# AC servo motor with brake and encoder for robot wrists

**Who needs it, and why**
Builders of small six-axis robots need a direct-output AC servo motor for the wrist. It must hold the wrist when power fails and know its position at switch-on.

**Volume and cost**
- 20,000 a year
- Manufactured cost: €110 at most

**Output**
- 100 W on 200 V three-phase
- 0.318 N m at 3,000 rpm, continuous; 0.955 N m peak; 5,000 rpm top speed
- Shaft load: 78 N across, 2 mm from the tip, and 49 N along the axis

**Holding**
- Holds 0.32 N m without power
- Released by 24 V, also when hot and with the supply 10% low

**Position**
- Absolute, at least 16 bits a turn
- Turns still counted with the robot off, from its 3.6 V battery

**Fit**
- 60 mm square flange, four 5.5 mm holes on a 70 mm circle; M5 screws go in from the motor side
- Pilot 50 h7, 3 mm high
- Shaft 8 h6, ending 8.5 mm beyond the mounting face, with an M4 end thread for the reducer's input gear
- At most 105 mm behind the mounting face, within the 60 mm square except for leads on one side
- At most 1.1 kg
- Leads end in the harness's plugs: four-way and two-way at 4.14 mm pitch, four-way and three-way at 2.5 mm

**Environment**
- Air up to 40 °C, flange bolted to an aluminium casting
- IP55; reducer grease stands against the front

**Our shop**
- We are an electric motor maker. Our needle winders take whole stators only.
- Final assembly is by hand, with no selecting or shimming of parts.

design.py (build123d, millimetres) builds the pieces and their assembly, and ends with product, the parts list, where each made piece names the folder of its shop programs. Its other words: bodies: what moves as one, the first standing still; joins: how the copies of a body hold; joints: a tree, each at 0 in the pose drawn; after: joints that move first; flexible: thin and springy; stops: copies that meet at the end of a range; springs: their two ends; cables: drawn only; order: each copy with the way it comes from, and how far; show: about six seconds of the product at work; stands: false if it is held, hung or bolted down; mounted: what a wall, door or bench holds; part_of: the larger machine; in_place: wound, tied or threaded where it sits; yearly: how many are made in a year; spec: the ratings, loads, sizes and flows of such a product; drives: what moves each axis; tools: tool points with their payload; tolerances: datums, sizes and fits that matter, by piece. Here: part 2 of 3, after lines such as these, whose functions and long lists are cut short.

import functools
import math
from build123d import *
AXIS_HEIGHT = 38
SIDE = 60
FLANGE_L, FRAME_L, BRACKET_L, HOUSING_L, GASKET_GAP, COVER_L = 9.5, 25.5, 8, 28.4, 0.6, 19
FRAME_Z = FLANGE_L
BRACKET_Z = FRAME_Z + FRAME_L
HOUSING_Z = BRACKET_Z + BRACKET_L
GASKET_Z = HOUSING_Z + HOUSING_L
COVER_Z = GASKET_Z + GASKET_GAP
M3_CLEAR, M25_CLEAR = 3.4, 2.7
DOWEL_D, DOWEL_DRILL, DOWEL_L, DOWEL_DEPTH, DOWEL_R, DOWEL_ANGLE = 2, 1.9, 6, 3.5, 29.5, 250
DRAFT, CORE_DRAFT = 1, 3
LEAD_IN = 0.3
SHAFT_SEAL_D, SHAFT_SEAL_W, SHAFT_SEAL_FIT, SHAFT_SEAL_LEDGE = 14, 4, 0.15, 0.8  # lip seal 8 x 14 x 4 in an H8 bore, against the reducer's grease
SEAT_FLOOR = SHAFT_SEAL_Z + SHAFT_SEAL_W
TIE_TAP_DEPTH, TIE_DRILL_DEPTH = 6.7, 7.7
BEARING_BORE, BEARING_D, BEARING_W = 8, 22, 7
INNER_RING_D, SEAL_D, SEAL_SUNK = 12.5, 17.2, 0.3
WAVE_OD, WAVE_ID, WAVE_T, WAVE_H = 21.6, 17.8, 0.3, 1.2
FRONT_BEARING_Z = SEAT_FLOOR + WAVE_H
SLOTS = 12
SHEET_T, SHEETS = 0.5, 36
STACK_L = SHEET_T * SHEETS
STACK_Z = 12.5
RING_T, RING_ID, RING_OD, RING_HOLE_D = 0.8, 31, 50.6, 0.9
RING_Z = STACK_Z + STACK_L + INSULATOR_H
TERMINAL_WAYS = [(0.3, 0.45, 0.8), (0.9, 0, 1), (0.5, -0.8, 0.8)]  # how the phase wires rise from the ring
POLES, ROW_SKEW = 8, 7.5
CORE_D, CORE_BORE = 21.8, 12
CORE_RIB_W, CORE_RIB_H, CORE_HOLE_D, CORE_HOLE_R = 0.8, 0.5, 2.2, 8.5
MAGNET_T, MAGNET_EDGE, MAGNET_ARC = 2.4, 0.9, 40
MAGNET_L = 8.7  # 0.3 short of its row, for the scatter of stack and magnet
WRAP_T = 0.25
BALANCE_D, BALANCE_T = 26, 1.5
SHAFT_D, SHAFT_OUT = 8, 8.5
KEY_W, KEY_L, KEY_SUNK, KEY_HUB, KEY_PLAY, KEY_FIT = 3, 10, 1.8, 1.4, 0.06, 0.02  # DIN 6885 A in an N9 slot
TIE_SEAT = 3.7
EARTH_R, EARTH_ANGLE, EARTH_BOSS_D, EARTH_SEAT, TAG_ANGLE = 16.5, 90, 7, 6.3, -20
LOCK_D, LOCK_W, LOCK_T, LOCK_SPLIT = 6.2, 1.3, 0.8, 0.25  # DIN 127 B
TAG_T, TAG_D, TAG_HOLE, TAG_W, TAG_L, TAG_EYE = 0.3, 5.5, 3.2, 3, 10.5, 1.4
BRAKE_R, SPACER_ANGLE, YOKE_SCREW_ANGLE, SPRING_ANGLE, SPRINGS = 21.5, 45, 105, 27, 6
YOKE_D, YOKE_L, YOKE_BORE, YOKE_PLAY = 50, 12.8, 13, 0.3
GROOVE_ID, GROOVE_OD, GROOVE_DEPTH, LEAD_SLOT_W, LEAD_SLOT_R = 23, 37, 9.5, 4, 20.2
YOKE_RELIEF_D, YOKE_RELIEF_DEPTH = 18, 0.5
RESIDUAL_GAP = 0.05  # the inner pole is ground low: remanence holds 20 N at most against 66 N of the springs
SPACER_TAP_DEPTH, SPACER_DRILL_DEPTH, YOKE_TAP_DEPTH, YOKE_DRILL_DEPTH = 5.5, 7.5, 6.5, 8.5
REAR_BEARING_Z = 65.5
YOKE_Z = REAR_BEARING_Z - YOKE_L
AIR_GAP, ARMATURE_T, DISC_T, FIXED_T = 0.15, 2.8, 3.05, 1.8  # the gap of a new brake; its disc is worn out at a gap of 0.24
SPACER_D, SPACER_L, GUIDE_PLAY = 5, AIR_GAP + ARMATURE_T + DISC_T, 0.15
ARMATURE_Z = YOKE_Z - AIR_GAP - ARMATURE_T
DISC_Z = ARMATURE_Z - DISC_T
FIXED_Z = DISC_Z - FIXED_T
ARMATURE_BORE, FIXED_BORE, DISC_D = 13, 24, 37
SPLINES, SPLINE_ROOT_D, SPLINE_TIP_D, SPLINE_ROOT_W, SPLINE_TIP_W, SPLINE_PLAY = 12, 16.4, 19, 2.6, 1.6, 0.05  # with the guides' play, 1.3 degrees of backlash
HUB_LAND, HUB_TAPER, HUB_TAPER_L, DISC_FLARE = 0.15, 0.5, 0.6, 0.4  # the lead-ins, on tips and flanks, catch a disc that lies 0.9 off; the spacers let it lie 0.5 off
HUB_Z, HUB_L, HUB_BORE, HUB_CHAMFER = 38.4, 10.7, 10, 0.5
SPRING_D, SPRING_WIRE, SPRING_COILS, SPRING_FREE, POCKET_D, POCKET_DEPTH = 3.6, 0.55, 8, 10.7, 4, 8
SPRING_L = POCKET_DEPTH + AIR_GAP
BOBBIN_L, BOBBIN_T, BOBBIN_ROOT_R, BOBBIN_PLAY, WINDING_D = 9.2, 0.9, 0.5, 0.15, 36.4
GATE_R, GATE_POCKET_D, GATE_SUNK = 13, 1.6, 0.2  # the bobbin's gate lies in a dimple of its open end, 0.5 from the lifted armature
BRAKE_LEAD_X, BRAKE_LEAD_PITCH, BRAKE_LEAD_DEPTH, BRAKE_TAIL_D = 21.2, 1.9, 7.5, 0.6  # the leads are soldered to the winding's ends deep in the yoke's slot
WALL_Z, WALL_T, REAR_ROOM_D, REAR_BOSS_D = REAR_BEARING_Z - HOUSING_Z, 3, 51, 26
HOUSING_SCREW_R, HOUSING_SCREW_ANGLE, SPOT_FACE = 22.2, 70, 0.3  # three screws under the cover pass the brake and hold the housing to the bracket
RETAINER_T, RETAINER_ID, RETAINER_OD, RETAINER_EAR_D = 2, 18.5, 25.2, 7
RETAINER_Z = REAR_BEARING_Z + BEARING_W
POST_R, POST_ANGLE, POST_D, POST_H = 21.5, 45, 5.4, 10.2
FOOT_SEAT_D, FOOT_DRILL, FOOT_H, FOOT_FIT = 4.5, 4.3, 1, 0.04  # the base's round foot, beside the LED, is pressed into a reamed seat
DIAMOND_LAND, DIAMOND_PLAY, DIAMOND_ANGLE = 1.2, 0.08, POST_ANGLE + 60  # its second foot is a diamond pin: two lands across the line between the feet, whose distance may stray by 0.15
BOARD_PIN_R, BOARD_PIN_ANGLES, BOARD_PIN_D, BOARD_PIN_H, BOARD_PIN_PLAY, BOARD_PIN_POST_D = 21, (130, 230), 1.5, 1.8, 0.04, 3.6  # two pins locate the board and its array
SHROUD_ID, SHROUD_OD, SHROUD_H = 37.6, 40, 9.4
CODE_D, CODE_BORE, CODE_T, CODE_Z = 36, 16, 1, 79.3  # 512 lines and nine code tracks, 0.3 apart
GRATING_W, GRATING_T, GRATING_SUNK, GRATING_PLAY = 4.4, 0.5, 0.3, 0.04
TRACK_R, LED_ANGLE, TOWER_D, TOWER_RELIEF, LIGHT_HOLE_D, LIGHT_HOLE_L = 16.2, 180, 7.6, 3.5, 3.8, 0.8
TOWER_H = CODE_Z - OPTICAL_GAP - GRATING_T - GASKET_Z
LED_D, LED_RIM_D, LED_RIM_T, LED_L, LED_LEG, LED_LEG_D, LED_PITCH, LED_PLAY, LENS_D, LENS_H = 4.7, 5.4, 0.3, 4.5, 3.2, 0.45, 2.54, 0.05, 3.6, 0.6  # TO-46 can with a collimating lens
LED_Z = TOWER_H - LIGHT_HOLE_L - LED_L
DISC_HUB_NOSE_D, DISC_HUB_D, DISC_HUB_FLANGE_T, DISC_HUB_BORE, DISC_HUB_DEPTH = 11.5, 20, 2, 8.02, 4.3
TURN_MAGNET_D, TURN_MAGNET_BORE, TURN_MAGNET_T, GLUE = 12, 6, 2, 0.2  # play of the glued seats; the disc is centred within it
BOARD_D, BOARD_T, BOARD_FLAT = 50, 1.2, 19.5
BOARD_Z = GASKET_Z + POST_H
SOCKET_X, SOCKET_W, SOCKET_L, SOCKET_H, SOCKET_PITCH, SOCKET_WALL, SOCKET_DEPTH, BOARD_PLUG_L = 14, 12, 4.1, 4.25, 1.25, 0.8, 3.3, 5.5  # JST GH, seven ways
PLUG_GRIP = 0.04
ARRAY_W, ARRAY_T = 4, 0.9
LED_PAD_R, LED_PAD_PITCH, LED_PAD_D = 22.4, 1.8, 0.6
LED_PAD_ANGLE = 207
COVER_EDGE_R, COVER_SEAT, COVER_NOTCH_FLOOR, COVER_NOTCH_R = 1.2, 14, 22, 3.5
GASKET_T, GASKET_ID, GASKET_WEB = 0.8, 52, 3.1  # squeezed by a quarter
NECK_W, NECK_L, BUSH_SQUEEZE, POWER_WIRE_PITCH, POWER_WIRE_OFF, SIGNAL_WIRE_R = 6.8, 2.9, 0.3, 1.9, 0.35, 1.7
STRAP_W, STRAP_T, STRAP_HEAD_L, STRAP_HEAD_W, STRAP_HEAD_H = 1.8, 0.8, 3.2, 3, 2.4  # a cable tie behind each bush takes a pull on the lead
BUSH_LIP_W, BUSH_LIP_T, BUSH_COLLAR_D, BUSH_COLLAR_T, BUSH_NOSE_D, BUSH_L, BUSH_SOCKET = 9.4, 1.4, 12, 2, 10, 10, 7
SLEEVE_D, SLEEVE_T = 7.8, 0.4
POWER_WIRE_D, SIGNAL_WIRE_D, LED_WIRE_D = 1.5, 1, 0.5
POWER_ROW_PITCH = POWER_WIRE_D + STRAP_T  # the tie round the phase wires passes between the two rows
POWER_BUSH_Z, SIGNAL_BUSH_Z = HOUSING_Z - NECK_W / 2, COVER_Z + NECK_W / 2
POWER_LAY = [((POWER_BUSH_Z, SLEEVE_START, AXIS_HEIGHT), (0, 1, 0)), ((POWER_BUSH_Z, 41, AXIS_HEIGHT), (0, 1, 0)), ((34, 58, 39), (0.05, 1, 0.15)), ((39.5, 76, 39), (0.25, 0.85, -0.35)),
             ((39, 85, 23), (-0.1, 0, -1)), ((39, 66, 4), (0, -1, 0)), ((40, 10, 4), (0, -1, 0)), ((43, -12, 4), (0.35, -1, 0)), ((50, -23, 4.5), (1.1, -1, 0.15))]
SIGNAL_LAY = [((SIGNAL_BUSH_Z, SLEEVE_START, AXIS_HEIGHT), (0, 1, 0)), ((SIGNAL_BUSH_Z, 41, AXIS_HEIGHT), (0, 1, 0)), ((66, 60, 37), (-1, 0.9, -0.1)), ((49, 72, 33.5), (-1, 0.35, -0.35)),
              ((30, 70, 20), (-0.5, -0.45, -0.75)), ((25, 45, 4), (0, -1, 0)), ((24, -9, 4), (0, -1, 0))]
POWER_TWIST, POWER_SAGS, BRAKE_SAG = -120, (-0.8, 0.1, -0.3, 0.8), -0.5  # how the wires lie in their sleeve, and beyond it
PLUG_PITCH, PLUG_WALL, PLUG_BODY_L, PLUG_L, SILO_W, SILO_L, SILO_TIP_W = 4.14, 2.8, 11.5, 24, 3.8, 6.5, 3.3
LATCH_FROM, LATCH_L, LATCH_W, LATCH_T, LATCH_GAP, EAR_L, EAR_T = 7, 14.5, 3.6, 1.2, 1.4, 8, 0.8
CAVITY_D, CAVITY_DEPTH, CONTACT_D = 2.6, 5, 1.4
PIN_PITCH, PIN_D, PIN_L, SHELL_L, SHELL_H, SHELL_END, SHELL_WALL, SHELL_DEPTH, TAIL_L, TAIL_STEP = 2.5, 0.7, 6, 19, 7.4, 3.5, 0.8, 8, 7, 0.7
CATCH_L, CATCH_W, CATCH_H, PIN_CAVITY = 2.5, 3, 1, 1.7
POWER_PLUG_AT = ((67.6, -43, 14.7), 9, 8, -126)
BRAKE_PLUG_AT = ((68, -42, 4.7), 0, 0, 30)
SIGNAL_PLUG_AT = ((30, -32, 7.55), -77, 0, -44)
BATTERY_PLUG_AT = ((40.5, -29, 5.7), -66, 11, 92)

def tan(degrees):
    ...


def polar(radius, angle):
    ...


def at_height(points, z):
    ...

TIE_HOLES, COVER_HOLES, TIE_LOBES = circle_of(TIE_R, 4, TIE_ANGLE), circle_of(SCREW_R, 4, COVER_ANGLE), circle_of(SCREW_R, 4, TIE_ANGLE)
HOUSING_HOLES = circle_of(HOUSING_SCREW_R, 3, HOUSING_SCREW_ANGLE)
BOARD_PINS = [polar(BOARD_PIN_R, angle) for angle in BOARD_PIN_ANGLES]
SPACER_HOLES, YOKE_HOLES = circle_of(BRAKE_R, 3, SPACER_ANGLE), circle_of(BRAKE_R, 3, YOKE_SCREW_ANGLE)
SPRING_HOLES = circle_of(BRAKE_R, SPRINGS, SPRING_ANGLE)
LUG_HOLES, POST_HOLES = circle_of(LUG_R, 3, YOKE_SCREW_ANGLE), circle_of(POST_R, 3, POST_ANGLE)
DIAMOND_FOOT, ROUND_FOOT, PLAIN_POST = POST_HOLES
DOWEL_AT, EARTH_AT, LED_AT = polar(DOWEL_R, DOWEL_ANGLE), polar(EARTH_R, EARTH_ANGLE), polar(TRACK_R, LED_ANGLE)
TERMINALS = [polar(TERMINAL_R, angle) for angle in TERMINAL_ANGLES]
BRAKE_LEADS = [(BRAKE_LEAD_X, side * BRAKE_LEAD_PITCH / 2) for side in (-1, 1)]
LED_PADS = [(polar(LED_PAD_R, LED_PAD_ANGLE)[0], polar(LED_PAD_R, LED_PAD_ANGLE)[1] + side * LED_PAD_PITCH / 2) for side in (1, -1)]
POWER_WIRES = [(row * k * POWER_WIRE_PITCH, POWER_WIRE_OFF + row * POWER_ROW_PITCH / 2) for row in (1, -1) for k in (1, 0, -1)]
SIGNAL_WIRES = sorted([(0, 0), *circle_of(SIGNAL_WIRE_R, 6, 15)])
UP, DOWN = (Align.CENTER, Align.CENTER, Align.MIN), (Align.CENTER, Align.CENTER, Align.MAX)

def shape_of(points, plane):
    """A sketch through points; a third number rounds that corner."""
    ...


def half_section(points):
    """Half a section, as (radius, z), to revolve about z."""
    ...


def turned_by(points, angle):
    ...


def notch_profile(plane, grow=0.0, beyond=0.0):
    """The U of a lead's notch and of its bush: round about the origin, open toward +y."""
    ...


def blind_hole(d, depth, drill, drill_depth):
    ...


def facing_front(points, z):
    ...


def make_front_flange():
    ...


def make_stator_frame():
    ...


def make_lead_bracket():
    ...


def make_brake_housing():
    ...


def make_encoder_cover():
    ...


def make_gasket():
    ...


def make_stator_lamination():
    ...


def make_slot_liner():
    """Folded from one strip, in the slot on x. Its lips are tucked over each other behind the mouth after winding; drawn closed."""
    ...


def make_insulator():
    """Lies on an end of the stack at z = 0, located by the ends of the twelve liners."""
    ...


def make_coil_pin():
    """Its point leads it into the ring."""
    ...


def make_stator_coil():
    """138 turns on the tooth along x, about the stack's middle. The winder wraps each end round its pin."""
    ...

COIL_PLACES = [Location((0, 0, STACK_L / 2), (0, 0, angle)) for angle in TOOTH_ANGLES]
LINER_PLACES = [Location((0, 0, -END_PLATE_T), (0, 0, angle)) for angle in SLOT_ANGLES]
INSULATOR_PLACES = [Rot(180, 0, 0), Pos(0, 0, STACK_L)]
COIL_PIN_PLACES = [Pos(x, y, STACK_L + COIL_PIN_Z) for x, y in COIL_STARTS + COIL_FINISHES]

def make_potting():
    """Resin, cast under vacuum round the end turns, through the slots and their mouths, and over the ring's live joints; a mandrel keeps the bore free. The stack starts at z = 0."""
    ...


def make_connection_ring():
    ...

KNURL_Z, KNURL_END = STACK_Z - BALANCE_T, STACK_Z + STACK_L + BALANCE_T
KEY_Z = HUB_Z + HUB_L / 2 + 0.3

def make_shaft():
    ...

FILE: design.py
def make_rotor_lamination():
    with BuildPart() as sheet:
        with BuildSketch():
            Circle(CORE_D / 2)
            with PolarLocations(CORE_D / 2, POLES, 180 / POLES):  # ribs space the magnets and carry their torque
                RectangleRounded(2 * CORE_RIB_H, CORE_RIB_W, 0.25)
            Circle(CORE_BORE / 2, mode=Mode.SUBTRACT)
            with PolarLocations(CORE_HOLE_R, POLES):
                Circle(CORE_HOLE_D / 2, mode=Mode.SUBTRACT)
        extrude(amount=SHEET_T)
    return sheet.part


MAGNET_ANGLES = [row * ROW_SKEW + 360 * k / POLES for row in (0, 1) for k in range(POLES)]
MAGNET_PLACES = [Location((0, 0, (k // POLES + 0.5) * STACK_L / 2 - MAGNET_L / 2), (0, 0, angle)) for k, angle in enumerate(MAGNET_ANGLES)]


def make_rotor_magnet():
    inner, half = CORE_D / 2, MAGNET_ARC / 2
    with BuildPart() as magnet:
        with BuildSketch():
            with BuildLine():
                ThreePointArc(polar(inner, -half), (inner, 0), polar(inner, half))
                Line(polar(inner, half), polar(inner + MAGNET_EDGE, half))
                ThreePointArc(polar(inner + MAGNET_EDGE, half), (inner + MAGNET_T, 0), polar(inner + MAGNET_EDGE, -half))
                Line(polar(inner + MAGNET_EDGE, -half), polar(inner, -half))
            make_face()
        extrude(amount=MAGNET_L)
    return magnet.part


def plain_ring(outside, bore, length):
    with BuildPart() as ring:
        with BuildSketch():
            Circle(outside / 2)
            Circle(bore / 2, mode=Mode.SUBTRACT)
        extrude(amount=length)
    return ring.part


def make_magnet_wrap():
    """The tape's resin fills the valleys between the crowns; it is turned round after curing."""
    with BuildPart() as wrap:
        add(plain_ring(CORE_D + 2 * MAGNET_T + 2 * WRAP_T, CORE_D + MAGNET_T + MAGNET_EDGE, STACK_L))
        with Locations(*MAGNET_PLACES):
            add(make_rotor_magnet(), mode=Mode.SUBTRACT)
    return wrap.part


def make_balance_plate():
    return plain_ring(BALANCE_D, CORE_BORE, BALANCE_T)


# ---------------------------------------------------------------- brake
def spline_outline(play=0.0, z=0.0):
    root, tip = SPLINE_ROOT_D / 2 + play, SPLINE_TIP_D / 2 + play
    foot, head = SPLINE_ROOT_W / 2 + play, SPLINE_TIP_W / 2 + play
    tooth = [(math.sqrt(root**2 - foot**2), -foot), (tip, -head), (tip, head), (math.sqrt(root**2 - foot**2), foot)]
    with BuildSketch(Plane.XY.offset(z)) as spline:
        Polygon(*[p for k in range(SPLINES) for p in turned_by(tooth, 360 * k / SPLINES)], align=None)
        fillet(spline.vertices(), 0.3)
    return spline.sketch


@functools.cache
def hub_body():
    with BuildPart() as body:
        extrude(spline_outline(), amount=HUB_L - HUB_TAPER_L, dir=(0, 0, 1))
        loft([spline_outline(-HUB_LAND, HUB_L - HUB_TAPER_L), spline_outline(-HUB_TAPER, HUB_L)], ruled=True)
    return body.part


def hub_keyway():
    with BuildSketch() as keyway:
        RectangleRounded(HUB_BORE / 2 + KEY_HUB, KEY_W + KEY_PLAY, 0.15, align=(Align.MIN, Align.CENTER))
    return keyway.sketch


def make_brake_hub():
    with BuildPart() as hub:
        add(hub_body())
        with BuildSketch():
            Circle(HUB_BORE / 2)
            add(hub_keyway())
        extrude(amount=HUB_L, mode=Mode.SUBTRACT)
        Cone(HUB_BORE / 2 + HUB_CHAMFER, HUB_BORE / 2, HUB_CHAMFER, align=UP, mode=Mode.SUBTRACT)
    return hub.part


def lining(stock=0.0):
    """The friction disc with stock on both faces; its spline flares toward the hub's side."""
    with BuildPart() as disc:
        with Locations((0, 0, -stock)):
            Cylinder(DISC_D / 2, DISC_T + 2 * stock, align=UP)
        extrude(spline_outline(SPLINE_PLAY, DISC_FLARE), amount=DISC_T, dir=(0, 0, 1), mode=Mode.SUBTRACT)
        loft([spline_outline(SPLINE_PLAY + DISC_FLARE), spline_outline(SPLINE_PLAY, DISC_FLARE)], ruled=True, mode=Mode.SUBTRACT)
        extrude(spline_outline(SPLINE_PLAY + DISC_FLARE), amount=DISC_T, dir=(0, 0, -1), mode=Mode.SUBTRACT)
    return disc.part


def make_friction_disc():
    return lining()


def brake_notches(count, first):
    """Open to the rim: the way of the coil's leads, or of the housing screws."""
    with BuildSketch() as notches:
        with PolarLocations(LEAD_SLOT_R, count, first):
            RectangleRounded(10, LEAD_SLOT_W, 1.5, align=(Align.MIN, Align.CENTER))
    return notches.sketch


def brake_plate_outline(bore, guides):
    """A plate of the brake, with notches for the coil's leads and the housing screws, and either slots that slide on the spacers or holes for their screws."""
    with BuildSketch() as plate:
        Circle(YOKE_D / 2)
        add([brake_notches(1, 0), brake_notches(3, HOUSING_SCREW_ANGLE)], mode=Mode.SUBTRACT)
        if guides:
            with PolarLocations(BRAKE_R + 3, 3, SPACER_ANGLE):
                SlotCenterToCenter(6, SPACER_D + GUIDE_PLAY, mode=Mode.SUBTRACT)
        fillet([v for v in plate.vertices() if math.hypot(v.X, v.Y) > YOKE_D / 2 - 0.01], 1.4)
        if not guides:
            with Locations(*SPACER_HOLES):
                Circle(M25_CLEAR / 2, mode=Mode.SUBTRACT)
        Circle(bore / 2, mode=Mode.SUBTRACT)
    return plate.sketch


def make_armature():
    with BuildPart() as armature:
        extrude(brake_plate_outline(ARMATURE_BORE, guides=True), amount=ARMATURE_T)
    return armature.part


def make_fixed_plate():
    with BuildPart() as plate:
        extrude(brake_plate_outline(FIXED_BORE, guides=False), amount=FIXED_T)
    return plate.part


YOKE_BACK = [(YOKE_D / 2, YOKE_L - 0.5), (YOKE_D / 2 - 0.2, YOKE_L - 0.5), (YOKE_D / 2 - 0.8, YOKE_L), (YOKE_RELIEF_D / 2 + 0.1, YOKE_L), (YOKE_RELIEF_D / 2, YOKE_L - YOKE_RELIEF_DEPTH), (YOKE_BORE / 2, YOKE_L - YOKE_RELIEF_DEPTH)]


def yoke_groove():
    """The coil's groove with the slot for its leads."""
    with BuildSketch() as groove:
        Circle(GROOVE_OD / 2)
        Rectangle(YOKE_D / 2 + 1, LEAD_SLOT_W, align=(Align.MIN, Align.CENTER))
        Circle(GROOVE_ID / 2, mode=Mode.SUBTRACT)
    return groove.sketch


def make_brake_yoke():
    with BuildPart() as yoke:
        revolve(half_section([(YOKE_BORE / 2, 0), (YOKE_D / 2, 0), *YOKE_BACK]), Axis.Z)
        extrude(yoke_groove(), amount=GROOVE_DEPTH, mode=Mode.SUBTRACT)
        extrude(brake_notches(3, HOUSING_SCREW_ANGLE), amount=YOKE_L, mode=Mode.SUBTRACT)
        Cylinder((GROOVE_ID + GROOVE_OD) / 4, RESIDUAL_GAP, align=UP, mode=Mode.SUBTRACT)
        with Locations(*SPRING_HOLES):
            Cylinder(POCKET_D / 2, POCKET_DEPTH, align=UP, mode=Mode.SUBTRACT)
        with Locations(*facing_front(SPACER_HOLES, 0)):
            add(blind_hole(2.5, SPACER_TAP_DEPTH, 2.05, SPACER_DRILL_DEPTH), mode=Mode.SUBTRACT)
        with Locations(*at_height(YOKE_HOLES, YOKE_L)):
            add(blind_hole(3, YOKE_TAP_DEPTH, 2.5, YOKE_DRILL_DEPTH), mode=Mode.SUBTRACT)
    return yoke.part


BOBBIN_BORE = GROOVE_ID + 2 * BOBBIN_PLAY
BOBBIN_CORE_D = BOBBIN_BORE + 2 * BOBBIN_T + 0.2


def make_bobbin():
    bore, core, rim = BOBBIN_BORE / 2, BOBBIN_CORE_D / 2, GROOVE_OD / 2 - BOBBIN_PLAY
    lean = (rim - core) * tan(DRAFT)
    with BuildPart() as bobbin:
        revolve(half_section([(bore, 0), (rim, 0), (rim, BOBBIN_T), (core, BOBBIN_T + lean), (core, BOBBIN_L - BOBBIN_T - lean), (rim, BOBBIN_L - BOBBIN_T), (rim, BOBBIN_L), (bore + BOBBIN_L * tan(0.6), BOBBIN_L)]), Axis.Z)
        fillet([edge for edge in bobbin.edges().filter_by(GeomType.CIRCLE) if math.isclose(edge.radius, core)], BOBBIN_ROOT_R)
        with Locations((0, GATE_R)):
            Cone(GATE_POCKET_D / 2, GATE_POCKET_D / 2 - GATE_SUNK, GATE_SUNK, align=UP, mode=Mode.SUBTRACT)
    return bobbin.part


BOBBIN_SUNK = GROOVE_DEPTH - BOBBIN_L
WINDING_SUNK, WINDING_L = BOBBIN_SUNK + BOBBIN_T + 0.1, BOBBIN_L - 2 * BOBBIN_T - 0.2


def make_brake_coil():
    """Each end of the winding is doubled and twisted into a tail for its lead."""
    with BuildPart() as coil:
        add(plain_ring(WINDING_D, BOBBIN_CORE_D, WINDING_L))
        fillet(coil.edges().filter_by(GeomType.CIRCLE).sort_by(SortBy.RADIUS)[:2], BOBBIN_ROOT_R)
        with Locations(*[Location((x + BRAKE_TAIL_D, y, BRAKE_LEAD_DEPTH + BRAKE_TAIL_D / 2 - WINDING_SUNK), (0, 90, 0)) for x, y in BRAKE_LEADS]):
            Cylinder(BRAKE_TAIL_D / 2, BRAKE_LEAD_X - WINDING_D / 2 + 2 * BRAKE_TAIL_D, align=DOWN)
    return coil.part


def make_brake_potting():
    """Resin round the coil and in the yoke's slot, where it holds the leads and their joints. The poles lie at z = 0."""
    with BuildPart() as potting:
        with BuildSketch(Plane.XY.offset(BOBBIN_SUNK)):
            add(yoke_groove())
            Circle(YOKE_D / 2, mode=Mode.INTERSECT)
            Circle(WINDING_D / 2, mode=Mode.SUBTRACT)
        extrude(amount=BOBBIN_L)
        for z, piece in ((BOBBIN_SUNK, make_bobbin()), (WINDING_SUNK, make_brake_coil())):
            with Locations((0, 0, z)):
                add(piece, mode=Mode.SUBTRACT)
        with Locations(*BRAKE_LEADS):
            Cylinder(POWER_WIRE_D / 2, BRAKE_LEAD_DEPTH + BRAKE_TAIL_D / 2, align=UP, mode=Mode.SUBTRACT)
    return potting.part


def make_brake_spring():
    return plain_ring(SPRING_D, SPRING_D - 2 * SPRING_WIRE, SPRING_L)


def make_spacer():
    return plain_ring(SPACER_D, M25_CLEAR, SPACER_L)


def make_bearing_retainer():
    with BuildPart() as retainer:
        with BuildSketch() as outline:
            Circle(RETAINER_OD / 2)
            with Locations(*LUG_HOLES):
                Circle(RETAINER_EAR_D / 2)
            fillet([v for v in outline.vertices() if abs(math.hypot(v.X, v.Y) - RETAINER_OD / 2) < 0.01 and min(math.dist((v.X, v.Y), lug) for lug in LUG_HOLES) < RETAINER_EAR_D], 2)
            Circle(RETAINER_ID / 2, mode=Mode.SUBTRACT)
            with Locations(*LUG_HOLES):
                Circle(M25_CLEAR / 2, mode=Mode.SUBTRACT)
        extrude(amount=RETAINER_T)
    return retainer.part


# ---------------------------------------------------------------- encoder
BASE_DRAFT = 0.75


def tower_core():
    """The room in the tower: the LED goes in from the front, up to the light hole; below it the tower is cut back to clear the bearing's retainer."""
    rim, bore, ledge, lean = LED_RIM_D / 2 + 0.15, (LED_D + LED_PLAY) / 2, LED_Z + LED_L, tan(BASE_DRAFT)
    step = LED_Z + 2 * LED_RIM_T
    with BuildPart() as core:
        revolve(half_section([(0, 0), (rim + step * lean, 0), (rim, step), (bore + (ledge - step) * lean, step), (bore, ledge), (LIGHT_HOLE_D / 2, ledge), (LIGHT_HOLE_D / 2, TOWER_H), (0, TOWER_H)]), Axis.Z)
        with BuildSketch():
            with PolarLocations(TOWER_D / 2, 1, LED_ANGLE + 180):
                Rectangle(TOWER_D, TOWER_D + 2)
        extrude(amount=TOWER_RELIEF, taper=CORE_DRAFT)
    return core.part


def base_foot(d, land=None):
    """From z = 0 down, with its lead-in; a diamond foot keeps two lands, on x."""
    with BuildPart() as foot:
        revolve(half_section([(0, 0), (d / 2, 0), (d / 2, LEAD_IN - FOOT_H), ((d - LEAD_IN) / 2, -FOOT_H), (0, -FOOT_H)]), Axis.Z)
        if land:
            Box(POST_D, land, FOOT_H, align=DOWN, mode=Mode.INTERSECT)
    return foot.part


def make_encoder_base():
    lean, pin = tan(BASE_DRAFT), (BOARD_PIN_D - BOARD_PIN_PLAY) / 2
    with BuildPart() as base:
        revolve(half_section([(SHROUD_ID / 2, 0), (SHROUD_OD / 2, 0), (SHROUD_OD / 2 - SHROUD_H * lean, SHROUD_H), (SHROUD_ID / 2 + SHROUD_H * lean, SHROUD_H)]), Axis.Z)
        with Locations(*POST_HOLES):
            Cone(POST_D / 2, POST_D / 2 - POST_H * lean, POST_H, align=UP)
        with Locations(ROUND_FOOT):
            add(base_foot(FOOT_SEAT_D + FOOT_FIT))
        with Locations(Location(DIAMOND_FOOT, DIAMOND_ANGLE)):
            add(base_foot(FOOT_SEAT_D - DIAMOND_PLAY, DIAMOND_LAND))
        with Locations(*BOARD_PINS):
            Cone(BOARD_PIN_POST_D / 2, BOARD_PIN_POST_D / 2 - POST_H * lean, POST_H, align=UP)
            Cylinder(pin, POST_H + BOARD_T, align=UP)
        with Locations(*at_height(BOARD_PINS, POST_H + BOARD_T)):
            Cone(pin, pin - LEAD_IN, BOARD_PIN_H - BOARD_T, align=UP)
        with BuildSketch():
            with PolarLocations(TRACK_R + 0.5, 1, LED_ANGLE):
                SlotCenterToCenter(1, TOWER_D)
        extrude(amount=TOWER_H + GRATING_SUNK, taper=BASE_DRAFT)
        with Locations(LED_AT):
            add(tower_core(), mode=Mode.SUBTRACT)
        with Locations((*LED_AT, TOWER_H)):  # the pocket sets the grating's place and angle
            Box(GRATING_W + GRATING_PLAY, GRATING_W + GRATING_PLAY, GRATING_SUNK, align=UP, mode=Mode.SUBTRACT)
        with Locations(*at_height(POST_HOLES, -FOOT_H)):
            Cone(M25_CLEAR / 2 + 0.11, M25_CLEAR / 2, POST_H + FOOT_H, align=UP, mode=Mode.SUBTRACT)
    return base.part


DISC_SEAT = CODE_Z - RETAINER_Z
DISC_HUB_L = DISC_SEAT + CODE_T
DISC_HUB_WEB = DISC_HUB_L - TURN_MAGNET_T
DISC_HUB_FRONT = [(DISC_HUB_NOSE_D / 2 - LEAD_IN, 0), (DISC_HUB_NOSE_D / 2, LEAD_IN), (DISC_HUB_NOSE_D / 2, DISC_SEAT - DISC_HUB_FLANGE_T), (DISC_HUB_D / 2, DISC_SEAT - DISC_HUB_FLANGE_T), (DISC_HUB_D / 2, DISC_SEAT)]
DISC_HUB_REAR = [((CODE_BORE - GLUE) / 2, DISC_SEAT), ((CODE_BORE - GLUE) / 2, DISC_HUB_L - LEAD_IN), ((CODE_BORE - GLUE) / 2 - LEAD_IN, DISC_HUB_L)]
DISC_HUB_POCKET = [((TURN_MAGNET_D + GLUE) / 2 + LEAD_IN, DISC_HUB_L), ((TURN_MAGNET_D + GLUE) / 2, DISC_HUB_L - LEAD_IN), ((TURN_MAGNET_D + GLUE) / 2, DISC_HUB_WEB), (M3_CLEAR / 2, DISC_HUB_WEB)]
DISC_HUB_SEAT = [(M3_CLEAR / 2, DISC_HUB_DEPTH), (DISC_HUB_BORE / 2, DISC_HUB_DEPTH), (DISC_HUB_BORE / 2, LEAD_IN), (DISC_HUB_BORE / 2 + LEAD_IN, 0)]


def make_disc_hub():
    with BuildPart() as hub:
        revolve(half_section(DISC_HUB_FRONT + DISC_HUB_REAR + DISC_HUB_POCKET + DISC_HUB_SEAT), Axis.Z)
    return hub.part


def make_code_disc():
    return plain_ring(CODE_D, CODE_BORE, CODE_T)


def make_turn_magnet():
    return plain_ring(TURN_MAGNET_D, TURN_MAGNET_BORE, TURN_MAGNET_T)


def make_grating():
    with BuildPart() as grating:
        Box(GRATING_W, GRATING_W, GRATING_T, align=UP)
    return grating.part


def make_emitter_led():
    with BuildPart() as led:
        revolve(half_section([(0, 0), (LED_RIM_D / 2, 0), (LED_RIM_D / 2, LED_RIM_T), (LED_D / 2, LED_RIM_T), (LED_D / 2, LED_L), (0, LED_L)]), Axis.Z)
        with BuildSketch(Plane.XZ):
            with BuildLine():
                RadiusArc((0, LED_L + LENS_H), (LENS_D / 2, LED_L), (LENS_D**2 / 4 + LENS_H**2) / (2 * LENS_H))
                Polyline((LENS_D / 2, LED_L), (0, LED_L), (0, LED_L + LENS_H))
            make_face()
        revolve(axis=Axis.Z)
        with Locations((0, LED_PITCH / 2), (0, -LED_PITCH / 2)):
            Cylinder(LED_LEG_D / 2, LED_LEG, align=DOWN)
    return led.part


def make_encoder_board():
    with BuildPart() as board:
        with BuildSketch():
            Circle(BOARD_D / 2)
            with Locations((BOARD_FLAT, 0)):  # the lead's wires rise past this flat
                Rectangle(BOARD_D, BOARD_D, align=(Align.MIN, Align.CENTER), mode=Mode.SUBTRACT)
            with Locations(*POST_HOLES):
                Circle(M25_CLEAR / 2, mode=Mode.SUBTRACT)
            with Locations(*BOARD_PINS):
                Circle(BOARD_PIN_D / 2, mode=Mode.SUBTRACT)
            with Locations(*LED_PADS):
                Circle(LED_PAD_D / 2, mode=Mode.SUBTRACT)
        extrude(amount=BOARD_T)
    return board.part


def make_photodiode_array():
    with BuildPart() as array:
        Box(ARRAY_W, ARRAY_W, ARRAY_T, align=DOWN)
    return array.part


def make_board_socket():
    """Stands on z = 0, with its mouth at x = 0, toward +x."""
    with BuildPart() as socket:
        Box(SOCKET_L, SOCKET_W, SOCKET_H, align=(Align.MAX, Align.CENTER, Align.MIN))
        with Locations((0, 0, SOCKET_H / 2)):
            Box(2 * SOCKET_DEPTH, SOCKET_W - 3 * SOCKET_WALL, SOCKET_H - 2 * SOCKET_WALL, mode=Mode.SUBTRACT)
    return socket.part


def make_board_plug():
    with BuildPart() as plug:
        Box(BOARD_PLUG_L, SOCKET_W - 3 * SOCKET_WALL + PLUG_GRIP, SOCKET_H - 2 * SOCKET_WALL + PLUG_GRIP, align=(Align.MIN, Align.CENTER, Align.CENTER))
        with BuildSketch(Plane.YZ.offset(BOARD_PLUG_L)):
            with GridLocations(SOCKET_PITCH, 0, 7, 1):
                Rectangle(SIGNAL_WIRE_D + 0.05, SIGNAL_WIRE_D + 0.3)
        extrude(amount=-2, mode=Mode.SUBTRACT)
    return plug.part


# ---------------------------------------------------------------- leads and plugs
def lead_bush(wire_d, wires):
    """Along z, with the housing's outer face at z = 0 and the neck's flat toward +y. Squeezed in its notch, it closes on each wire."""
    with BuildPart() as bush:
        revolve(half_section([(0, 0), (BUSH_COLLAR_D / 2, 0), (BUSH_COLLAR_D / 2, BUSH_COLLAR_T, 0.6), (BUSH_NOSE_D / 2 + 0.3, BUSH_COLLAR_T), (BUSH_NOSE_D / 2, BUSH_L, 0.5), (0, BUSH_L)]), Axis.Z)
        extrude(notch_profile(Plane.XY, BUSH_SQUEEZE, BUSH_SQUEEZE), amount=NECK_L, dir=(0, 0, -1))
        with BuildSketch(Plane.XY.offset(-NECK_L)):
            RectangleRounded(BUSH_LIP_W, NECK_W, 1)
        extrude(amount=-BUSH_LIP_T)
        with Locations((0, 0, BUSH_L)):
            Cylinder(SLEEVE_D / 2, BUSH_SOCKET, align=DOWN, mode=Mode.SUBTRACT)
        with Locations(*wires):
            Hole(wire_d / 2)
    return bush.part


def make_power_bush():
    return lead_bush(POWER_WIRE_D, POWER_WIRES)


def make_signal_bush():
    return lead_bush(SIGNAL_WIRE_D, SIGNAL_WIRES)


def cable_tie(wide, high, corner):
    """Drawn shut round a bundle along z, with its head toward +x."""
    with BuildPart() as tie:
        with BuildSketch():
            RectangleRounded(wide + 2 * STRAP_T, high + 2 * STRAP_T, corner + STRAP_T)
            RectangleRounded(wide, high, corner, mode=Mode.SUBTRACT)
        extrude(amount=STRAP_W / 2, both=True)
        with BuildSketch():
            with Locations(((wide + STRAP_HEAD_H) / 2, 0)):
                RectangleRounded(STRAP_HEAD_H, STRAP_HEAD_L, STRAP_T / 2)
        extrude(amount=STRAP_HEAD_W / 2, both=True)
    return tie.part


def make_power_tie():
    """Round the three phase wires. The earth wire is longer than these, and the brake's leads are anchored in their potting."""
    return cable_tie(2 * POWER_WIRE_PITCH + POWER_WIRE_D, POWER_WIRE_D, POWER_WIRE_D / 2 - 0.1)


def make_signal_tie():
    across = 2 * SIGNAL_WIRE_R + SIGNAL_WIRE_D
    return cable_tie(across, across, across / 2 - 0.1)


def lay_of(lay):
    """The middle line of a sleeve, from its start."""
    points, ways = [Vector(p) - Vector(lay[0][0]) for p, _ in lay], [Vector(d).normalized() for _, d in lay]
    spans = []
    for a, b, u, v in zip(points, points[1:], ways, ways[1:]):
        reach = (b - a).length / 3 / math.cos(math.radians(u.get_angle(v)) / 4) ** 2
        spans.append(Edge.make_bezier(a, a + u * reach, b - v * reach, b))
    return Wire(spans)


def sleeve_along(lay):
    with BuildPart() as sleeve:
        with BuildSketch(Plane((0, 0, 0), z_dir=lay[0][1])):
            Circle(SLEEVE_D / 2)
            Circle(SLEEVE_D / 2 - SLEEVE_T, mode=Mode.SUBTRACT)
        sweep(path=lay_of(lay))
    return sleeve.part


def make_power_sleeve():
    return sleeve_along(POWER_LAY)


def make_signal_sleeve():
    return sleeve_along(SIGNAL_LAY)


def plug_ways(rows):
    return [(y * PLUG_PITCH / 2, (z - (rows - 1) / 2) * PLUG_PITCH) for z in range(rows) for y in (1, -1)]


def latched_plug(rows):
    """Along x from its wire end, with the latch toward +y."""
    wide, high = PLUG_PITCH + 2 * PLUG_WALL, (rows - 1) * PLUG_PITCH + 2 * PLUG_WALL
    with BuildPart() as plug:
        with BuildSketch(Plane.YZ):
            RectangleRounded(wide, high, 0.5)
        extrude(amount=PLUG_BODY_L)
        with BuildSketch(Plane.YZ.offset(PLUG_BODY_L)):
            with Locations(*plug_ways(rows)):
                RectangleRounded(SILO_W, SILO_W, 0.5)
        extrude(amount=SILO_L)
        with BuildSketch(Plane.YZ.offset(PLUG_BODY_L)):
            with Locations(*plug_ways(rows)):
                RectangleRounded(SILO_TIP_W, SILO_TIP_W, 1)
        extrude(amount=PLUG_L - PLUG_BODY_L)
        side, back, tip = wide / 2, wide / 2 + LATCH_GAP, LATCH_FROM + LATCH_L
        latch = [(PLUG_BODY_L - 1.2, side), (PLUG_BODY_L - 1.2, back), (LATCH_FROM, back), (LATCH_FROM, back + LATCH_T), (tip - 1, back + LATCH_T), (tip, back), (tip - 3, side - 0.3), (tip - 3.5, side - 0.3), (tip - 3.5, side + 0.6), (PLUG_BODY_L, side + 0.6), (PLUG_BODY_L, side)]
        extrude(shape_of(latch, Plane.XY), amount=LATCH_W / 2, both=True)
        with Locations((EAR_L / 2, -side - EAR_T / 2, 0)):
            Box(EAR_L, EAR_T, LATCH_W)
        for plane, d, depth in ((Plane.YZ, CAVITY_D, CAVITY_DEPTH), (Plane.YZ.offset(PLUG_L), CONTACT_D, -SILO_L)):
            with BuildSketch(plane):
                with Locations(*plug_ways(rows)):
                    Circle(d / 2)
            extrude(amount=depth, mode=Mode.SUBTRACT)
    return plug.part

def make_power_plug():
    return latched_plug(2)


def make_brake_plug():
    return latched_plug(1)


def pin_ways(count):
    return [((k - (count - 1) / 2) * PIN_PITCH, 0) for k in range(count)]


def pin_housing(count):
    """Along x from its wire end, with the pins in a row along y."""
    wide = (count - 1) * PIN_PITCH + 2 * SHELL_END
    with BuildPart() as housing:
        with BuildSketch(Plane.YZ):
            RectangleRounded(wide - TAIL_STEP, SHELL_H - 2 * TAIL_STEP, 0.4)
        extrude(amount=TAIL_L)
        with BuildSketch(Plane.YZ.offset(TAIL_L)):
            RectangleRounded(wide, SHELL_H, 0.4)
        extrude(amount=SHELL_L - TAIL_L)
        with BuildSketch(Plane.YZ.offset(SHELL_L)):
            Rectangle(wide - 2 * SHELL_WALL, SHELL_H - 2 * SHELL_WALL)
        extrude(amount=-SHELL_DEPTH, mode=Mode.SUBTRACT)
        with BuildSketch(Plane.YZ.offset(SHELL_L - SHELL_DEPTH)):
            with Locations(*pin_ways(count)):
                Circle(PIN_D / 2)
        extrude(amount=PIN_L)
        ramp = SHELL_L - CATCH_L - 1
        extrude(shape_of([(ramp, SHELL_H / 2), (ramp + CATCH_L, SHELL_H / 2), (ramp, SHELL_H / 2 + CATCH_H)], Plane.XZ), amount=CATCH_W / 2, both=True)
        with BuildSketch(Plane.YZ):
            with Locations(*pin_ways(count)):
                Rectangle(PIN_CAVITY, PIN_CAVITY)
        extrude(amount=CAVITY_DEPTH, mode=Mode.SUBTRACT)
    return housing.part


def make_signal_plug():
    return pin_housing(4)


def make_battery_plug():
    return pin_housing(3)


# ---------------------------------------------------------------- standard parts
def make_bearing_inner_ring():
    return plain_ring(INNER_RING_D, BEARING_BORE, BEARING_W)


def make_bearing_outer_ring():
    """With balls, cage and seals."""
    lip, seal, rim = INNER_RING_D / 2 + 0.05, SEAL_D / 2, BEARING_D / 2
    with BuildPart() as ring:
        revolve(half_section([(lip, SEAL_SUNK), (seal, SEAL_SUNK), (seal, 0), (rim, 0, 0.3), (rim, BEARING_W, 0.3), (seal, BEARING_W), (seal, BEARING_W - SEAL_SUNK), (lip, BEARING_W - SEAL_SUNK)]), Axis.Z)
    return ring.part


def make_shaft_seal():
    """Its back lies on z = 0; the open side with the spring faces the grease."""
    r, h, w = SHAFT_D / 2, (SHAFT_SEAL_D + SHAFT_SEAL_FIT - SHAFT_D) / 2, SHAFT_SEAL_W
    ring = [(0.93, 0), (1, 0.1), (1, 0.9), (0.93, 1), (0.76, 1), (0.72, 0.95), (0.72, 0.28)]
    lip = [(0.3, 0.28), (0.25, 0.42), (0.3, 0.56), (0.3, 0.76), (0.36, 0.8), (0.36, 0.88), (0.3, 0.95), (0.23, 0.95), (0, 0.72), (0.205, 0.28), (0.22, 0)]
    with BuildPart() as seal:
        with BuildSketch(Plane.XZ):
            with BuildLine():
                Polyline(*[(r + a * h, b * w) for a, b in ring], *[(r + a * w, b * w) for a, b in lip], close=True)
            make_face()
            with Locations((r + 0.34 * w, 0.66 * w)):
                Circle(0.07 * w)
        revolve(axis=Axis.Z)
    return seal.part


def wave_line(radius):
    wave = (WAVE_H - WAVE_T) / 2
    return Edge.make_spline([(*polar(radius, a), wave + polar(wave, 3 * a)[0]) for a in range(0, 360, 10)], periodic=True)


def make_wave_washer():
    with BuildPart() as washer:
        extrude(Face.make_surface_from_curves(wave_line(WAVE_ID / 2), wave_line(WAVE_OD / 2)), amount=WAVE_T, dir=(0, 0, 1))
    return washer.part


def shank(d, length):
    return [(0, -length), (0.38 * d, -length), (d / 2, 0.12 * d - length), (d / 2, 0)]


def pan_screw(d, length):
    """ISO 7045."""
    head, high = {2.5: (5, 2.1), 3: (5.6, 2.4)}[d]
    with BuildPart() as screw:
        revolve(half_section([*shank(d, length), (head / 2, 0), (head / 2, high, 0.55 * high), (0, high)]), Axis.Z)
        for plane in (Plane.XZ, Plane.YZ):
            extrude(shape_of([(-d / 2, high), (-d / 6, high - d / 2), (d / 6, high - d / 2), (d / 2, high)], plane), amount=d / 9, both=True, mode=Mode.SUBTRACT)
    return screw.part


def socket_screw(d, length, head, high, key, crown):
    with BuildPart() as screw:
        revolve(half_section([*shank(d, length), (head / 2, 0), (head / 2, high, crown), (0, high)]), Axis.Z)
        with BuildSketch(Plane.XY.offset(high)):
            RegularPolygon(key / 2, 6, major_radius=False)
        extrude(amount=-0.6 * high, mode=Mode.SUBTRACT)
    return screw.part


def make_tie_screw():
    return socket_screw(3, 35, head=5.5, high=3, key=2.5, crown=0.4)  # ISO 4762


def make_cover_screw():
    return socket_screw(3, 25, head=5.5, high=3, key=2.5, crown=0.4)  # ISO 4762


def make_housing_screw():
    return pan_screw(3, 30)


def make_yoke_screw():
    return pan_screw(3, 8)


def make_earth_screw():
    return socket_screw(3, 5, head=5.7, high=1.65, key=2, crown=1.4)  # ISO 7380


def make_lock_washer():
    with BuildPart() as washer:
        add(plain_ring(LOCK_D, LOCK_D - 2 * LOCK_W, LOCK_T))
        with Locations(Location((LOCK_D / 2, 0, LOCK_T / 2), (30, 0, 0))):
            Box(LOCK_D / 2, LOCK_SPLIT, 4 * LOCK_T, mode=Mode.SUBTRACT)
    return washer.part


def make_retainer_screw():
    return pan_screw(2.5, 6)


def make_board_screw():
    return pan_screw(2.5, 16)


def make_plate_screw():
    return socket_screw(2.5, 12, head=4.5, high=2.5, key=2, crown=0.25)  # ISO 4762


def make_hub_screw():
    return socket_screw(3, 6, head=5.7, high=1.65, key=2, crown=1.4)  # ISO 7380


def dowel(length):
    with BuildPart() as pin:
        Cylinder(DOWEL_D / 2, length, align=UP)
        chamfer(pin.edges().filter_by(GeomType.CIRCLE), 0.2)
    return pin.part


def make_dowel():
    return dowel(DOWEL_L)


def make_long_dowel():
    return dowel(BRACKET_L + DOWEL_L)


def make_key():
    with BuildPart() as key:
        with BuildSketch():
            SlotOverall(KEY_L, KEY_W)
        extrude(amount=KEY_W)
        chamfer(key.faces().sort_by(Axis.Z)[0].edges() + key.faces().sort_by(Axis.Z)[-1].edges(), 0.2)
    return key.part


def make_earth_tag():
    with BuildPart() as tag:
        with BuildSketch():
            Circle(TAG_D / 2)
            with Locations((TAG_L / 2, 0)):
                SlotCenterToCenter(TAG_L, TAG_W)
            Circle(TAG_HOLE / 2, mode=Mode.SUBTRACT)
            with Locations((TAG_L, 0)):
                Circle(TAG_EYE / 2, mode=Mode.SUBTRACT)
        extrude(amount=TAG_T)
    return tag.part


# ---------------------------------------------------------------- places
MOTOR = Location(Plane((0, 0, AXIS_HEIGHT), x_dir=(0, 1, 0), z_dir=(1, 0, 0)))


def on_axis(z, angle=0, at=(0, 0), reverse=False):
    return MOTOR * Pos(*at, z) * Rot(0, 0, angle) * Rot(180 * reverse, 0, 0)


def lying(at, heading, rise, roll):
    return Pos(*at) * Rot(0, 0, heading) * Rot(0, -rise, 0) * Rot(roll, 0, 0)


def bush_place(z, flat):
    """In the wall on the leads' side, with the flat toward the rear (1) or the front (-1)."""
    return MOTOR * Location(Plane((SIDE / 2, 0, z), x_dir=(0, flat, 0), z_dir=(1, 0, 0)))


POWER_PLUG, BRAKE_PLUG, SIGNAL_PLUG, BATTERY_PLUG = (lying(*at) for at in (POWER_PLUG_AT, BRAKE_PLUG_AT, SIGNAL_PLUG_AT, BATTERY_PLUG_AT))
STRAP_SUNK = NECK_L + BUSH_LIP_T + STRAP_HEAD_W / 2
SOCKET_Z = BOARD_Z + BOARD_T + SOCKET_H / 2


# ---------------------------------------------------------------- wires
def spot(place, point, way):
    """A point of a wire and its direction, both given in the coordinates of place."""
    at = (place * Pos(*point)).position
    return at, ((place * Pos(Vector(point) + Vector(way))).position - at).normalized()


@functools.cache
def sleeve_frames(signal):
    """Along a sleeve: the middle, the direction, and two ways across that turn with the wires' lay."""
    lay = SIGNAL_LAY if signal else POWER_LAY
    line, across, frames = lay_of(lay), Vector(0, 0, 1), []
    for k in range(161):
        way = line.tangent_at(k / 160)
        across = (across - way * across.dot(way)).normalized()
        frames.append((line.position_at(k / 160) + Vector(lay[0][0]), way, across, way.cross(across)))
    twist = 0 if signal else POWER_TWIST
    return [(at, way, a.rotate(Axis((0, 0, 0), way), twist * k / 20), b.rotate(Axis((0, 0, 0), way), twist * k / 20)) for k, (at, way, a, b) in enumerate(frames[::8])]


def lead_out(signal, off, plug, cavity, sag=0.0, sunk=STRAP_SUNK + STRAP_W / 2):
    """A wire's way through tie, bush and sleeve, off their middle, and on into a cavity of its plug."""
    y, z = off
    mouth = spot(MOTOR, (SIDE / 2 - sunk, y, (SIGNAL_BUSH_Z if signal else POWER_BUSH_Z) + z), (1, 0, 0))
    sleeved = [(at + a * y + b * z, way) for at, way, a, b in sleeve_frames(signal)]
    (entry, way), contact = (spot(plug, (x, *cavity), (1, 0, 0)) for x in (-2, CAVITY_DEPTH))
    return [mouth, *sleeved, (entry, (way + (entry - sleeved[-1][0]).normalized() + Vector(0, 0, sag)).normalized()), contact]


def wire(d, colour, spots):
    return {"d": d, "finish": f"{colour} plastic", "through": [["housing", [round(v, 3) for v in at], [round(v, 3) for v in way]] for at, way in spots]}


def power_wires():
    earth, brake_a, brake_b, u, v, w = POWER_WIRES
    white, blue, red, green = plug_ways(2)
    top, eye = RING_Z + RING_T, Vector(EARTH_AT) + Vector(polar(TAG_L, TAG_ANGLE))
    starts = [("red", u, red, spot(MOTOR, (*TERMINALS[0], top), TERMINAL_WAYS[0])), ("white", v, white, spot(MOTOR, (*TERMINALS[1], top), TERMINAL_WAYS[1])), ("#2850a0", w, blue, spot(MOTOR, (*TERMINALS[2], top), TERMINAL_WAYS[2])),
              ("#8cb43c", earth, green, spot(MOTOR, (eye.X, eye.Y, BRACKET_Z + EARTH_SEAT + TAG_T + POWER_WIRE_D / 2), (1, -0.8, 0)))]
    wires = [wire(POWER_WIRE_D, colour, [start, *lead_out(False, off, POWER_PLUG, way, sag)]) for (colour, off, way, start), sag in zip(starts, POWER_SAGS)]
    for at, off, way in zip(BRAKE_LEADS, (brake_b, brake_a), plug_ways(1)):
        inside = [spot(MOTOR, (*at, z), (0, 0, -1)) for z in (YOKE_Z + BRAKE_LEAD_DEPTH, DISC_Z)]
        wires.append(wire(POWER_WIRE_D, "black", [*inside, *lead_out(False, off, BRAKE_PLUG, way, BRAKE_SAG, sunk=NECK_L + BUSH_LIP_T / 2)]))
    return wires


def signal_wires():
    ends = [(SIGNAL_PLUG, way) for way in pin_ways(4)] + [(BATTERY_PLUG, way) for way in pin_ways(3)]
    back, wires = SOCKET_X - SOCKET_DEPTH + BOARD_PLUG_L, []
    for k, (colour, off, end) in enumerate(zip(("#8c3c28", "#5a3a1e", "#c8a028", "#8c3c28", "#c8a028", "black", "#c8a028"), SIGNAL_WIRES, ends)):
        y = (k - 3) * SOCKET_PITCH
        inside = [spot(MOTOR, (back - 2, y, SOCKET_Z), (1, 0, 0)), spot(MOTOR, (back + 1.2, y, SOCKET_Z), (1, 0, 0)), spot(MOTOR, (BOARD_FLAT + 1.2, (y + off[0]) / 2, (SOCKET_Z + SIGNAL_BUSH_Z + off[1]) / 2), (0, (off[0] - y) / 7, -1))]
        wires.append(wire(SIGNAL_WIRE_D, colour, [*inside, *lead_out(True, off, *end)]))
    return wires


def emitter_wires():
    low = GASKET_Z + LED_Z - LED_LEG + 0.3
    out = (*polar(1, LED_PAD_ANGLE), 0)  # under the shroud, between the heads of two screws
    return [wire(LED_WIRE_D, colour, [spot(MOTOR, (LED_AT[0] - side * LED_LEG_D / 2, side * LED_PITCH / 2, low), (-0.4 - 0.6 * side, -1, 0)), spot(MOTOR, (pad[0] - 3 * out[0], pad[1] - 3 * out[1], low), out),
                                      spot(MOTOR, (*pad, GASKET_Z + 2), (0, 0, 1)), spot(MOTOR, (*pad, BOARD_Z), (0, 0, 1))])
            for colour, side, pad in zip(("red", "black"), (1, -1), LED_PADS)]


def copies(name, count, first=1):
    return [f"{name}-{k}" for k in range(first, first + count)]


def from_rear(names, travel=100):
    return {"put": names if isinstance(names, list) else [names], "from": [1, 0, 0], "travel": travel}


def from_front(names, travel=100):
    return {**from_rear(names, travel), "from": [-1, 0, 0]}


def thread(male, d, pitch, at, start, end):
    return {"male": male, "d": d, "pitch": pitch, "from": [*at, start], "to": [*at, end]}


if __name__ == "__main__":
    stator_sheet, rotor_sheet, magnet, coil, insulator = make_stator_lamination(), make_rotor_lamination(), make_rotor_magnet(), make_stator_coil(), make_insulator()
    inner_ring, outer_ring, balance_plate, spring, spacer = make_bearing_inner_ring(), make_bearing_outer_ring(), make_balance_plate(), make_brake_spring(), make_spacer()
    tie_screw, cover_screw, yoke_screw, plate_screw, retainer_screw, board_screw = make_tie_screw(), make_cover_screw(), make_yoke_screw(), make_plate_screw(), make_retainer_screw(), make_board_screw()
    liner, coil_pin, housing_screw = make_slot_liner(), make_coil_pin(), make_housing_screw()
    assembly = Compound(children=[
        on_axis(0) * make_front_flange(),  # Front flange-1
        on_axis(FRAME_Z) * make_stator_frame(),  # Stator frame-1
        on_axis(BRACKET_Z) * make_lead_bracket(),  # Lead bracket-1
        on_axis(HOUSING_Z) * make_brake_housing(),  # Brake housing-1
        on_axis(GASKET_Z - (GASKET_T - GASKET_GAP) / 2) * make_gasket(),  # Gasket-1
        on_axis(COVER_Z) * make_encoder_cover(),  # Encoder cover-1
        on_axis(FRAME_Z - DOWEL_L / 2, at=DOWEL_AT) * make_dowel(),  # Dowel-1
        on_axis(BRACKET_Z - DOWEL_L / 2, at=DOWEL_AT) * make_long_dowel(),  # Long dowel-1
        *[on_axis(BRACKET_Z + TIE_SEAT, at=p) * tie_screw for p in TIE_HOLES],  # Tie screw
        *[on_axis(REAR_BEARING_Z + WALL_T - SPOT_FACE, at=p) * housing_screw for p in HOUSING_HOLES],  # Housing screw
        *[on_axis(COVER_Z + COVER_SEAT, at=p) * cover_screw for p in COVER_HOLES],  # Cover screw
        *[on_axis(STACK_Z + k * SHEET_T) * stator_sheet for k in range(SHEETS)],  # Stator lamination
        *[on_axis(STACK_Z) * place * insulator for place in INSULATOR_PLACES],  # Insulator
        *[on_axis(STACK_Z) * place * liner for place in LINER_PLACES],  # Slot liner
        *[on_axis(STACK_Z) * place * coil_pin for place in COIL_PIN_PLACES],  # Coil pin
        *[on_axis(STACK_Z) * place * coil for place in COIL_PLACES],  # Stator coil
        on_axis(STACK_Z) * make_potting(),  # Potting-1
        on_axis(RING_Z) * make_connection_ring(),  # Connection ring-1
        on_axis(BRACKET_Z + EARTH_SEAT, TAG_ANGLE, EARTH_AT) * make_earth_tag(),  # Earth tag-1
        on_axis(BRACKET_Z + EARTH_SEAT + TAG_T, at=EARTH_AT) * make_lock_washer(),  # Lock washer-1
        on_axis(BRACKET_Z + EARTH_SEAT + TAG_T + LOCK_T, at=EARTH_AT) * make_earth_screw(),  # Earth screw-1
        on_axis(0) * make_shaft(),  # Shaft-1
        *[on_axis(STACK_Z + k * SHEET_T, ROW_SKEW * (k >= SHEETS / 2)) * rotor_sheet for k in range(SHEETS)],  # Rotor lamination
        *[on_axis(STACK_Z) * place * magnet for place in MAGNET_PLACES],  # Rotor magnet
        on_axis(STACK_Z) * make_magnet_wrap(),  # Magnet wrap-1
        *[on_axis(z) * balance_plate for z in (KNURL_Z, STACK_Z + STACK_L)],  # Balance plate
        on_axis(SEAT_FLOOR, reverse=True) * make_shaft_seal(),  # Shaft seal-1
        on_axis(SEAT_FLOOR) * make_wave_washer(),  # Wave washer-1
        *[on_axis(z) * inner_ring for z in (FRONT_BEARING_Z, REAR_BEARING_Z)],  # Bearing inner ring
        *[on_axis(z) * outer_ring for z in (FRONT_BEARING_Z, REAR_BEARING_Z)],  # Bearing outer ring
        on_axis(RETAINER_Z) * make_bearing_retainer(),  # Bearing retainer-1
        *[on_axis(RETAINER_Z + RETAINER_T, at=p) * retainer_screw for p in LUG_HOLES],  # Retainer screw
        on_axis(KEY_Z, at=(HUB_BORE / 2 - KEY_SUNK, 0)) * Rot(0, 90, 0) * make_key(),  # Key-1
        on_axis(HUB_Z) * make_brake_hub(),  # Brake hub-1
        on_axis(YOKE_Z) * make_brake_yoke(),  # Brake yoke-1
        on_axis(YOKE_Z + BOBBIN_SUNK) * make_bobbin(),  # Bobbin-1
        on_axis(YOKE_Z + WINDING_SUNK) * make_brake_coil(),  # Brake coil-1
        on_axis(YOKE_Z) * make_brake_potting(),  # Brake potting-1
        *[on_axis(YOKE_Z - AIR_GAP, at=p) * spring for p in SPRING_HOLES],  # Brake spring
        on_axis(ARMATURE_Z) * make_armature(),  # Armature-1
        on_axis(DISC_Z) * make_friction_disc(),  # Friction disc-1
        on_axis(FIXED_Z) * make_fixed_plate(),  # Fixed plate-1
        *[on_axis(DISC_Z, at=p) * spacer for p in SPACER_HOLES],  # Spacer
        *[on_axis(FIXED_Z, at=p, reverse=True) * plate_screw for p in SPACER_HOLES],  # Plate screw
        *[on_axis(REAR_BEARING_Z + WALL_T, at=p) * yoke_screw for p in YOKE_HOLES],  # Yoke screw
        on_axis(GASKET_Z) * make_encoder_base(),  # Encoder base-1
        on_axis(GASKET_Z + LED_Z, at=LED_AT) * make_emitter_led(),  # Emitter LED-1
        on_axis(GASKET_Z + TOWER_H, at=LED_AT) * make_grating(),  # Grating-1
        on_axis(RETAINER_Z) * make_disc_hub(),  # Disc hub-1
        on_axis(CODE_Z) * make_code_disc(),  # Code disc-1
        on_axis(RETAINER_Z + DISC_HUB_WEB) * make_turn_magnet(),  # Turn magnet-1
        on_axis(RETAINER_Z + DISC_HUB_WEB) * make_hub_screw(),  # Hub screw-1
        on_axis(BOARD_Z) * make_encoder_board(),  # Encoder board-1
        on_axis(BOARD_Z, at=LED_AT) * make_photodiode_array(),  # Photodiode array-1
        on_axis(BOARD_Z + BOARD_T, at=(SOCKET_X, 0)) * make_board_socket(),  # Board socket-1
        on_axis(SOCKET_Z, at=(SOCKET_X - SOCKET_DEPTH, 0)) * make_board_plug(),  # Board plug-1
        *[on_axis(BOARD_Z + BOARD_T, at=p) * board_screw for p in POST_HOLES],  # Board screw
        bush_place(POWER_BUSH_Z, 1) * make_power_bush(),  # Power bush-1
        bush_place(SIGNAL_BUSH_Z, -1) * make_signal_bush(),  # Signal bush-1
        bush_place(POWER_BUSH_Z, 1) * Pos(0, POWER_WIRE_OFF - POWER_ROW_PITCH / 2, -STRAP_SUNK) * make_power_tie(),  # Power tie-1
        bush_place(SIGNAL_BUSH_Z, -1) * Pos(0, 0, -STRAP_SUNK) * make_signal_tie(),  # Signal tie-1
        Pos(POWER_LAY[0][0]) * make_power_sleeve(),  # Power sleeve-1
        Pos(SIGNAL_LAY[0][0]) * make_signal_sleeve(),  # Signal sleeve-1
        POWER_PLUG * make_power_plug(),  # Power plug-1
        BRAKE_PLUG * make_brake_plug(),  # Brake plug-1
        SIGNAL_PLUG * make_signal_plug(),  # Signal plug-1
        BATTERY_PLUG * make_battery_plug(),  # Battery plug-1
    ])

STATOR_SHEETS, ROTOR_SHEETS, COILS, MAGNETS = copies("Stator lamination", SHEETS), copies("Rotor lamination", SHEETS), copies("Stator coil", SLOTS), copies("Rotor magnet", 2 * POLES)
LINERS, COIL_PINS = copies("Slot liner", SLOTS), copies("Coil pin", 2 * SLOTS)
LOCKED_SCREWS = [("Tie screw", 4, "Front flange-1"), ("Housing screw", 3, "Lead bracket-1"), ("Cover screw", 4, "Brake housing-1"), ("Plate screw", 3, "Brake yoke-1"), ("Yoke screw", 3, "Brake yoke-1"),
                 ("Retainer screw", 3, "Brake housing-1"), ("Board screw", 3, "Brake housing-1"), ("Hub screw", 1, "Shaft-1")]
BLACK, NYLON = "#2c2b2e paint", "#ece6da plastic"
product = {
    "name": "AC servo motor, 100 W, with brake and absolute encoder",
    "yearly": 20000,
    "pieces": {
        "Front flange": {"folder": "front_flange", "material": "aluminium A380", "finish": BLACK, "threads": [thread(False, 3, 0.5, p, FLANGE_L, FLANGE_L - TIE_TAP_DEPTH) for p in TIE_HOLES]},
        "Stator frame": {"folder": "stator_frame", "material": "aluminium 6063-T6", "finish": BLACK},
        "Lead bracket": {"folder": "lead_bracket", "material": "aluminium A380", "finish": BLACK},
        "Brake housing": {"folder": "brake_housing", "material": "aluminium A380", "finish": BLACK},
        "Encoder cover": {"folder": "encoder_cover", "material": "aluminium A380", "finish": BLACK},
        "Gasket": {"folder": "gasket", "material": "rubber NBR", "finish": "black rubber"},
        "Stator lamination": {"folder": "stator_lamination", "material": "electrical steel M400-50A", "finish": "grey steel"},
        "Insulator": {"folder": "insulator", "material": "PA6-GF30 V0", "finish": "black plastic"},
        "Connection ring": {"folder": "connection_ring", "material": "FR4", "finish": "green plastic"},
        "Shaft": {"folder": "shaft", "material": "steel C45", "finish": "bright steel"},
        "Rotor lamination": {"folder": "rotor_lamination", "material": "electrical steel M400-50A", "finish": "grey steel"},
        "Balance plate": {"folder": "balance_plate", "material": "brass C260", "finish": "brass"},
        "Bearing retainer": {"folder": "bearing_retainer", "material": "structural steel S355", "finish": "zinc steel"},
        "Brake hub": {"folder": "brake_hub", "material": "sintered steel", "finish": "blackened steel"},
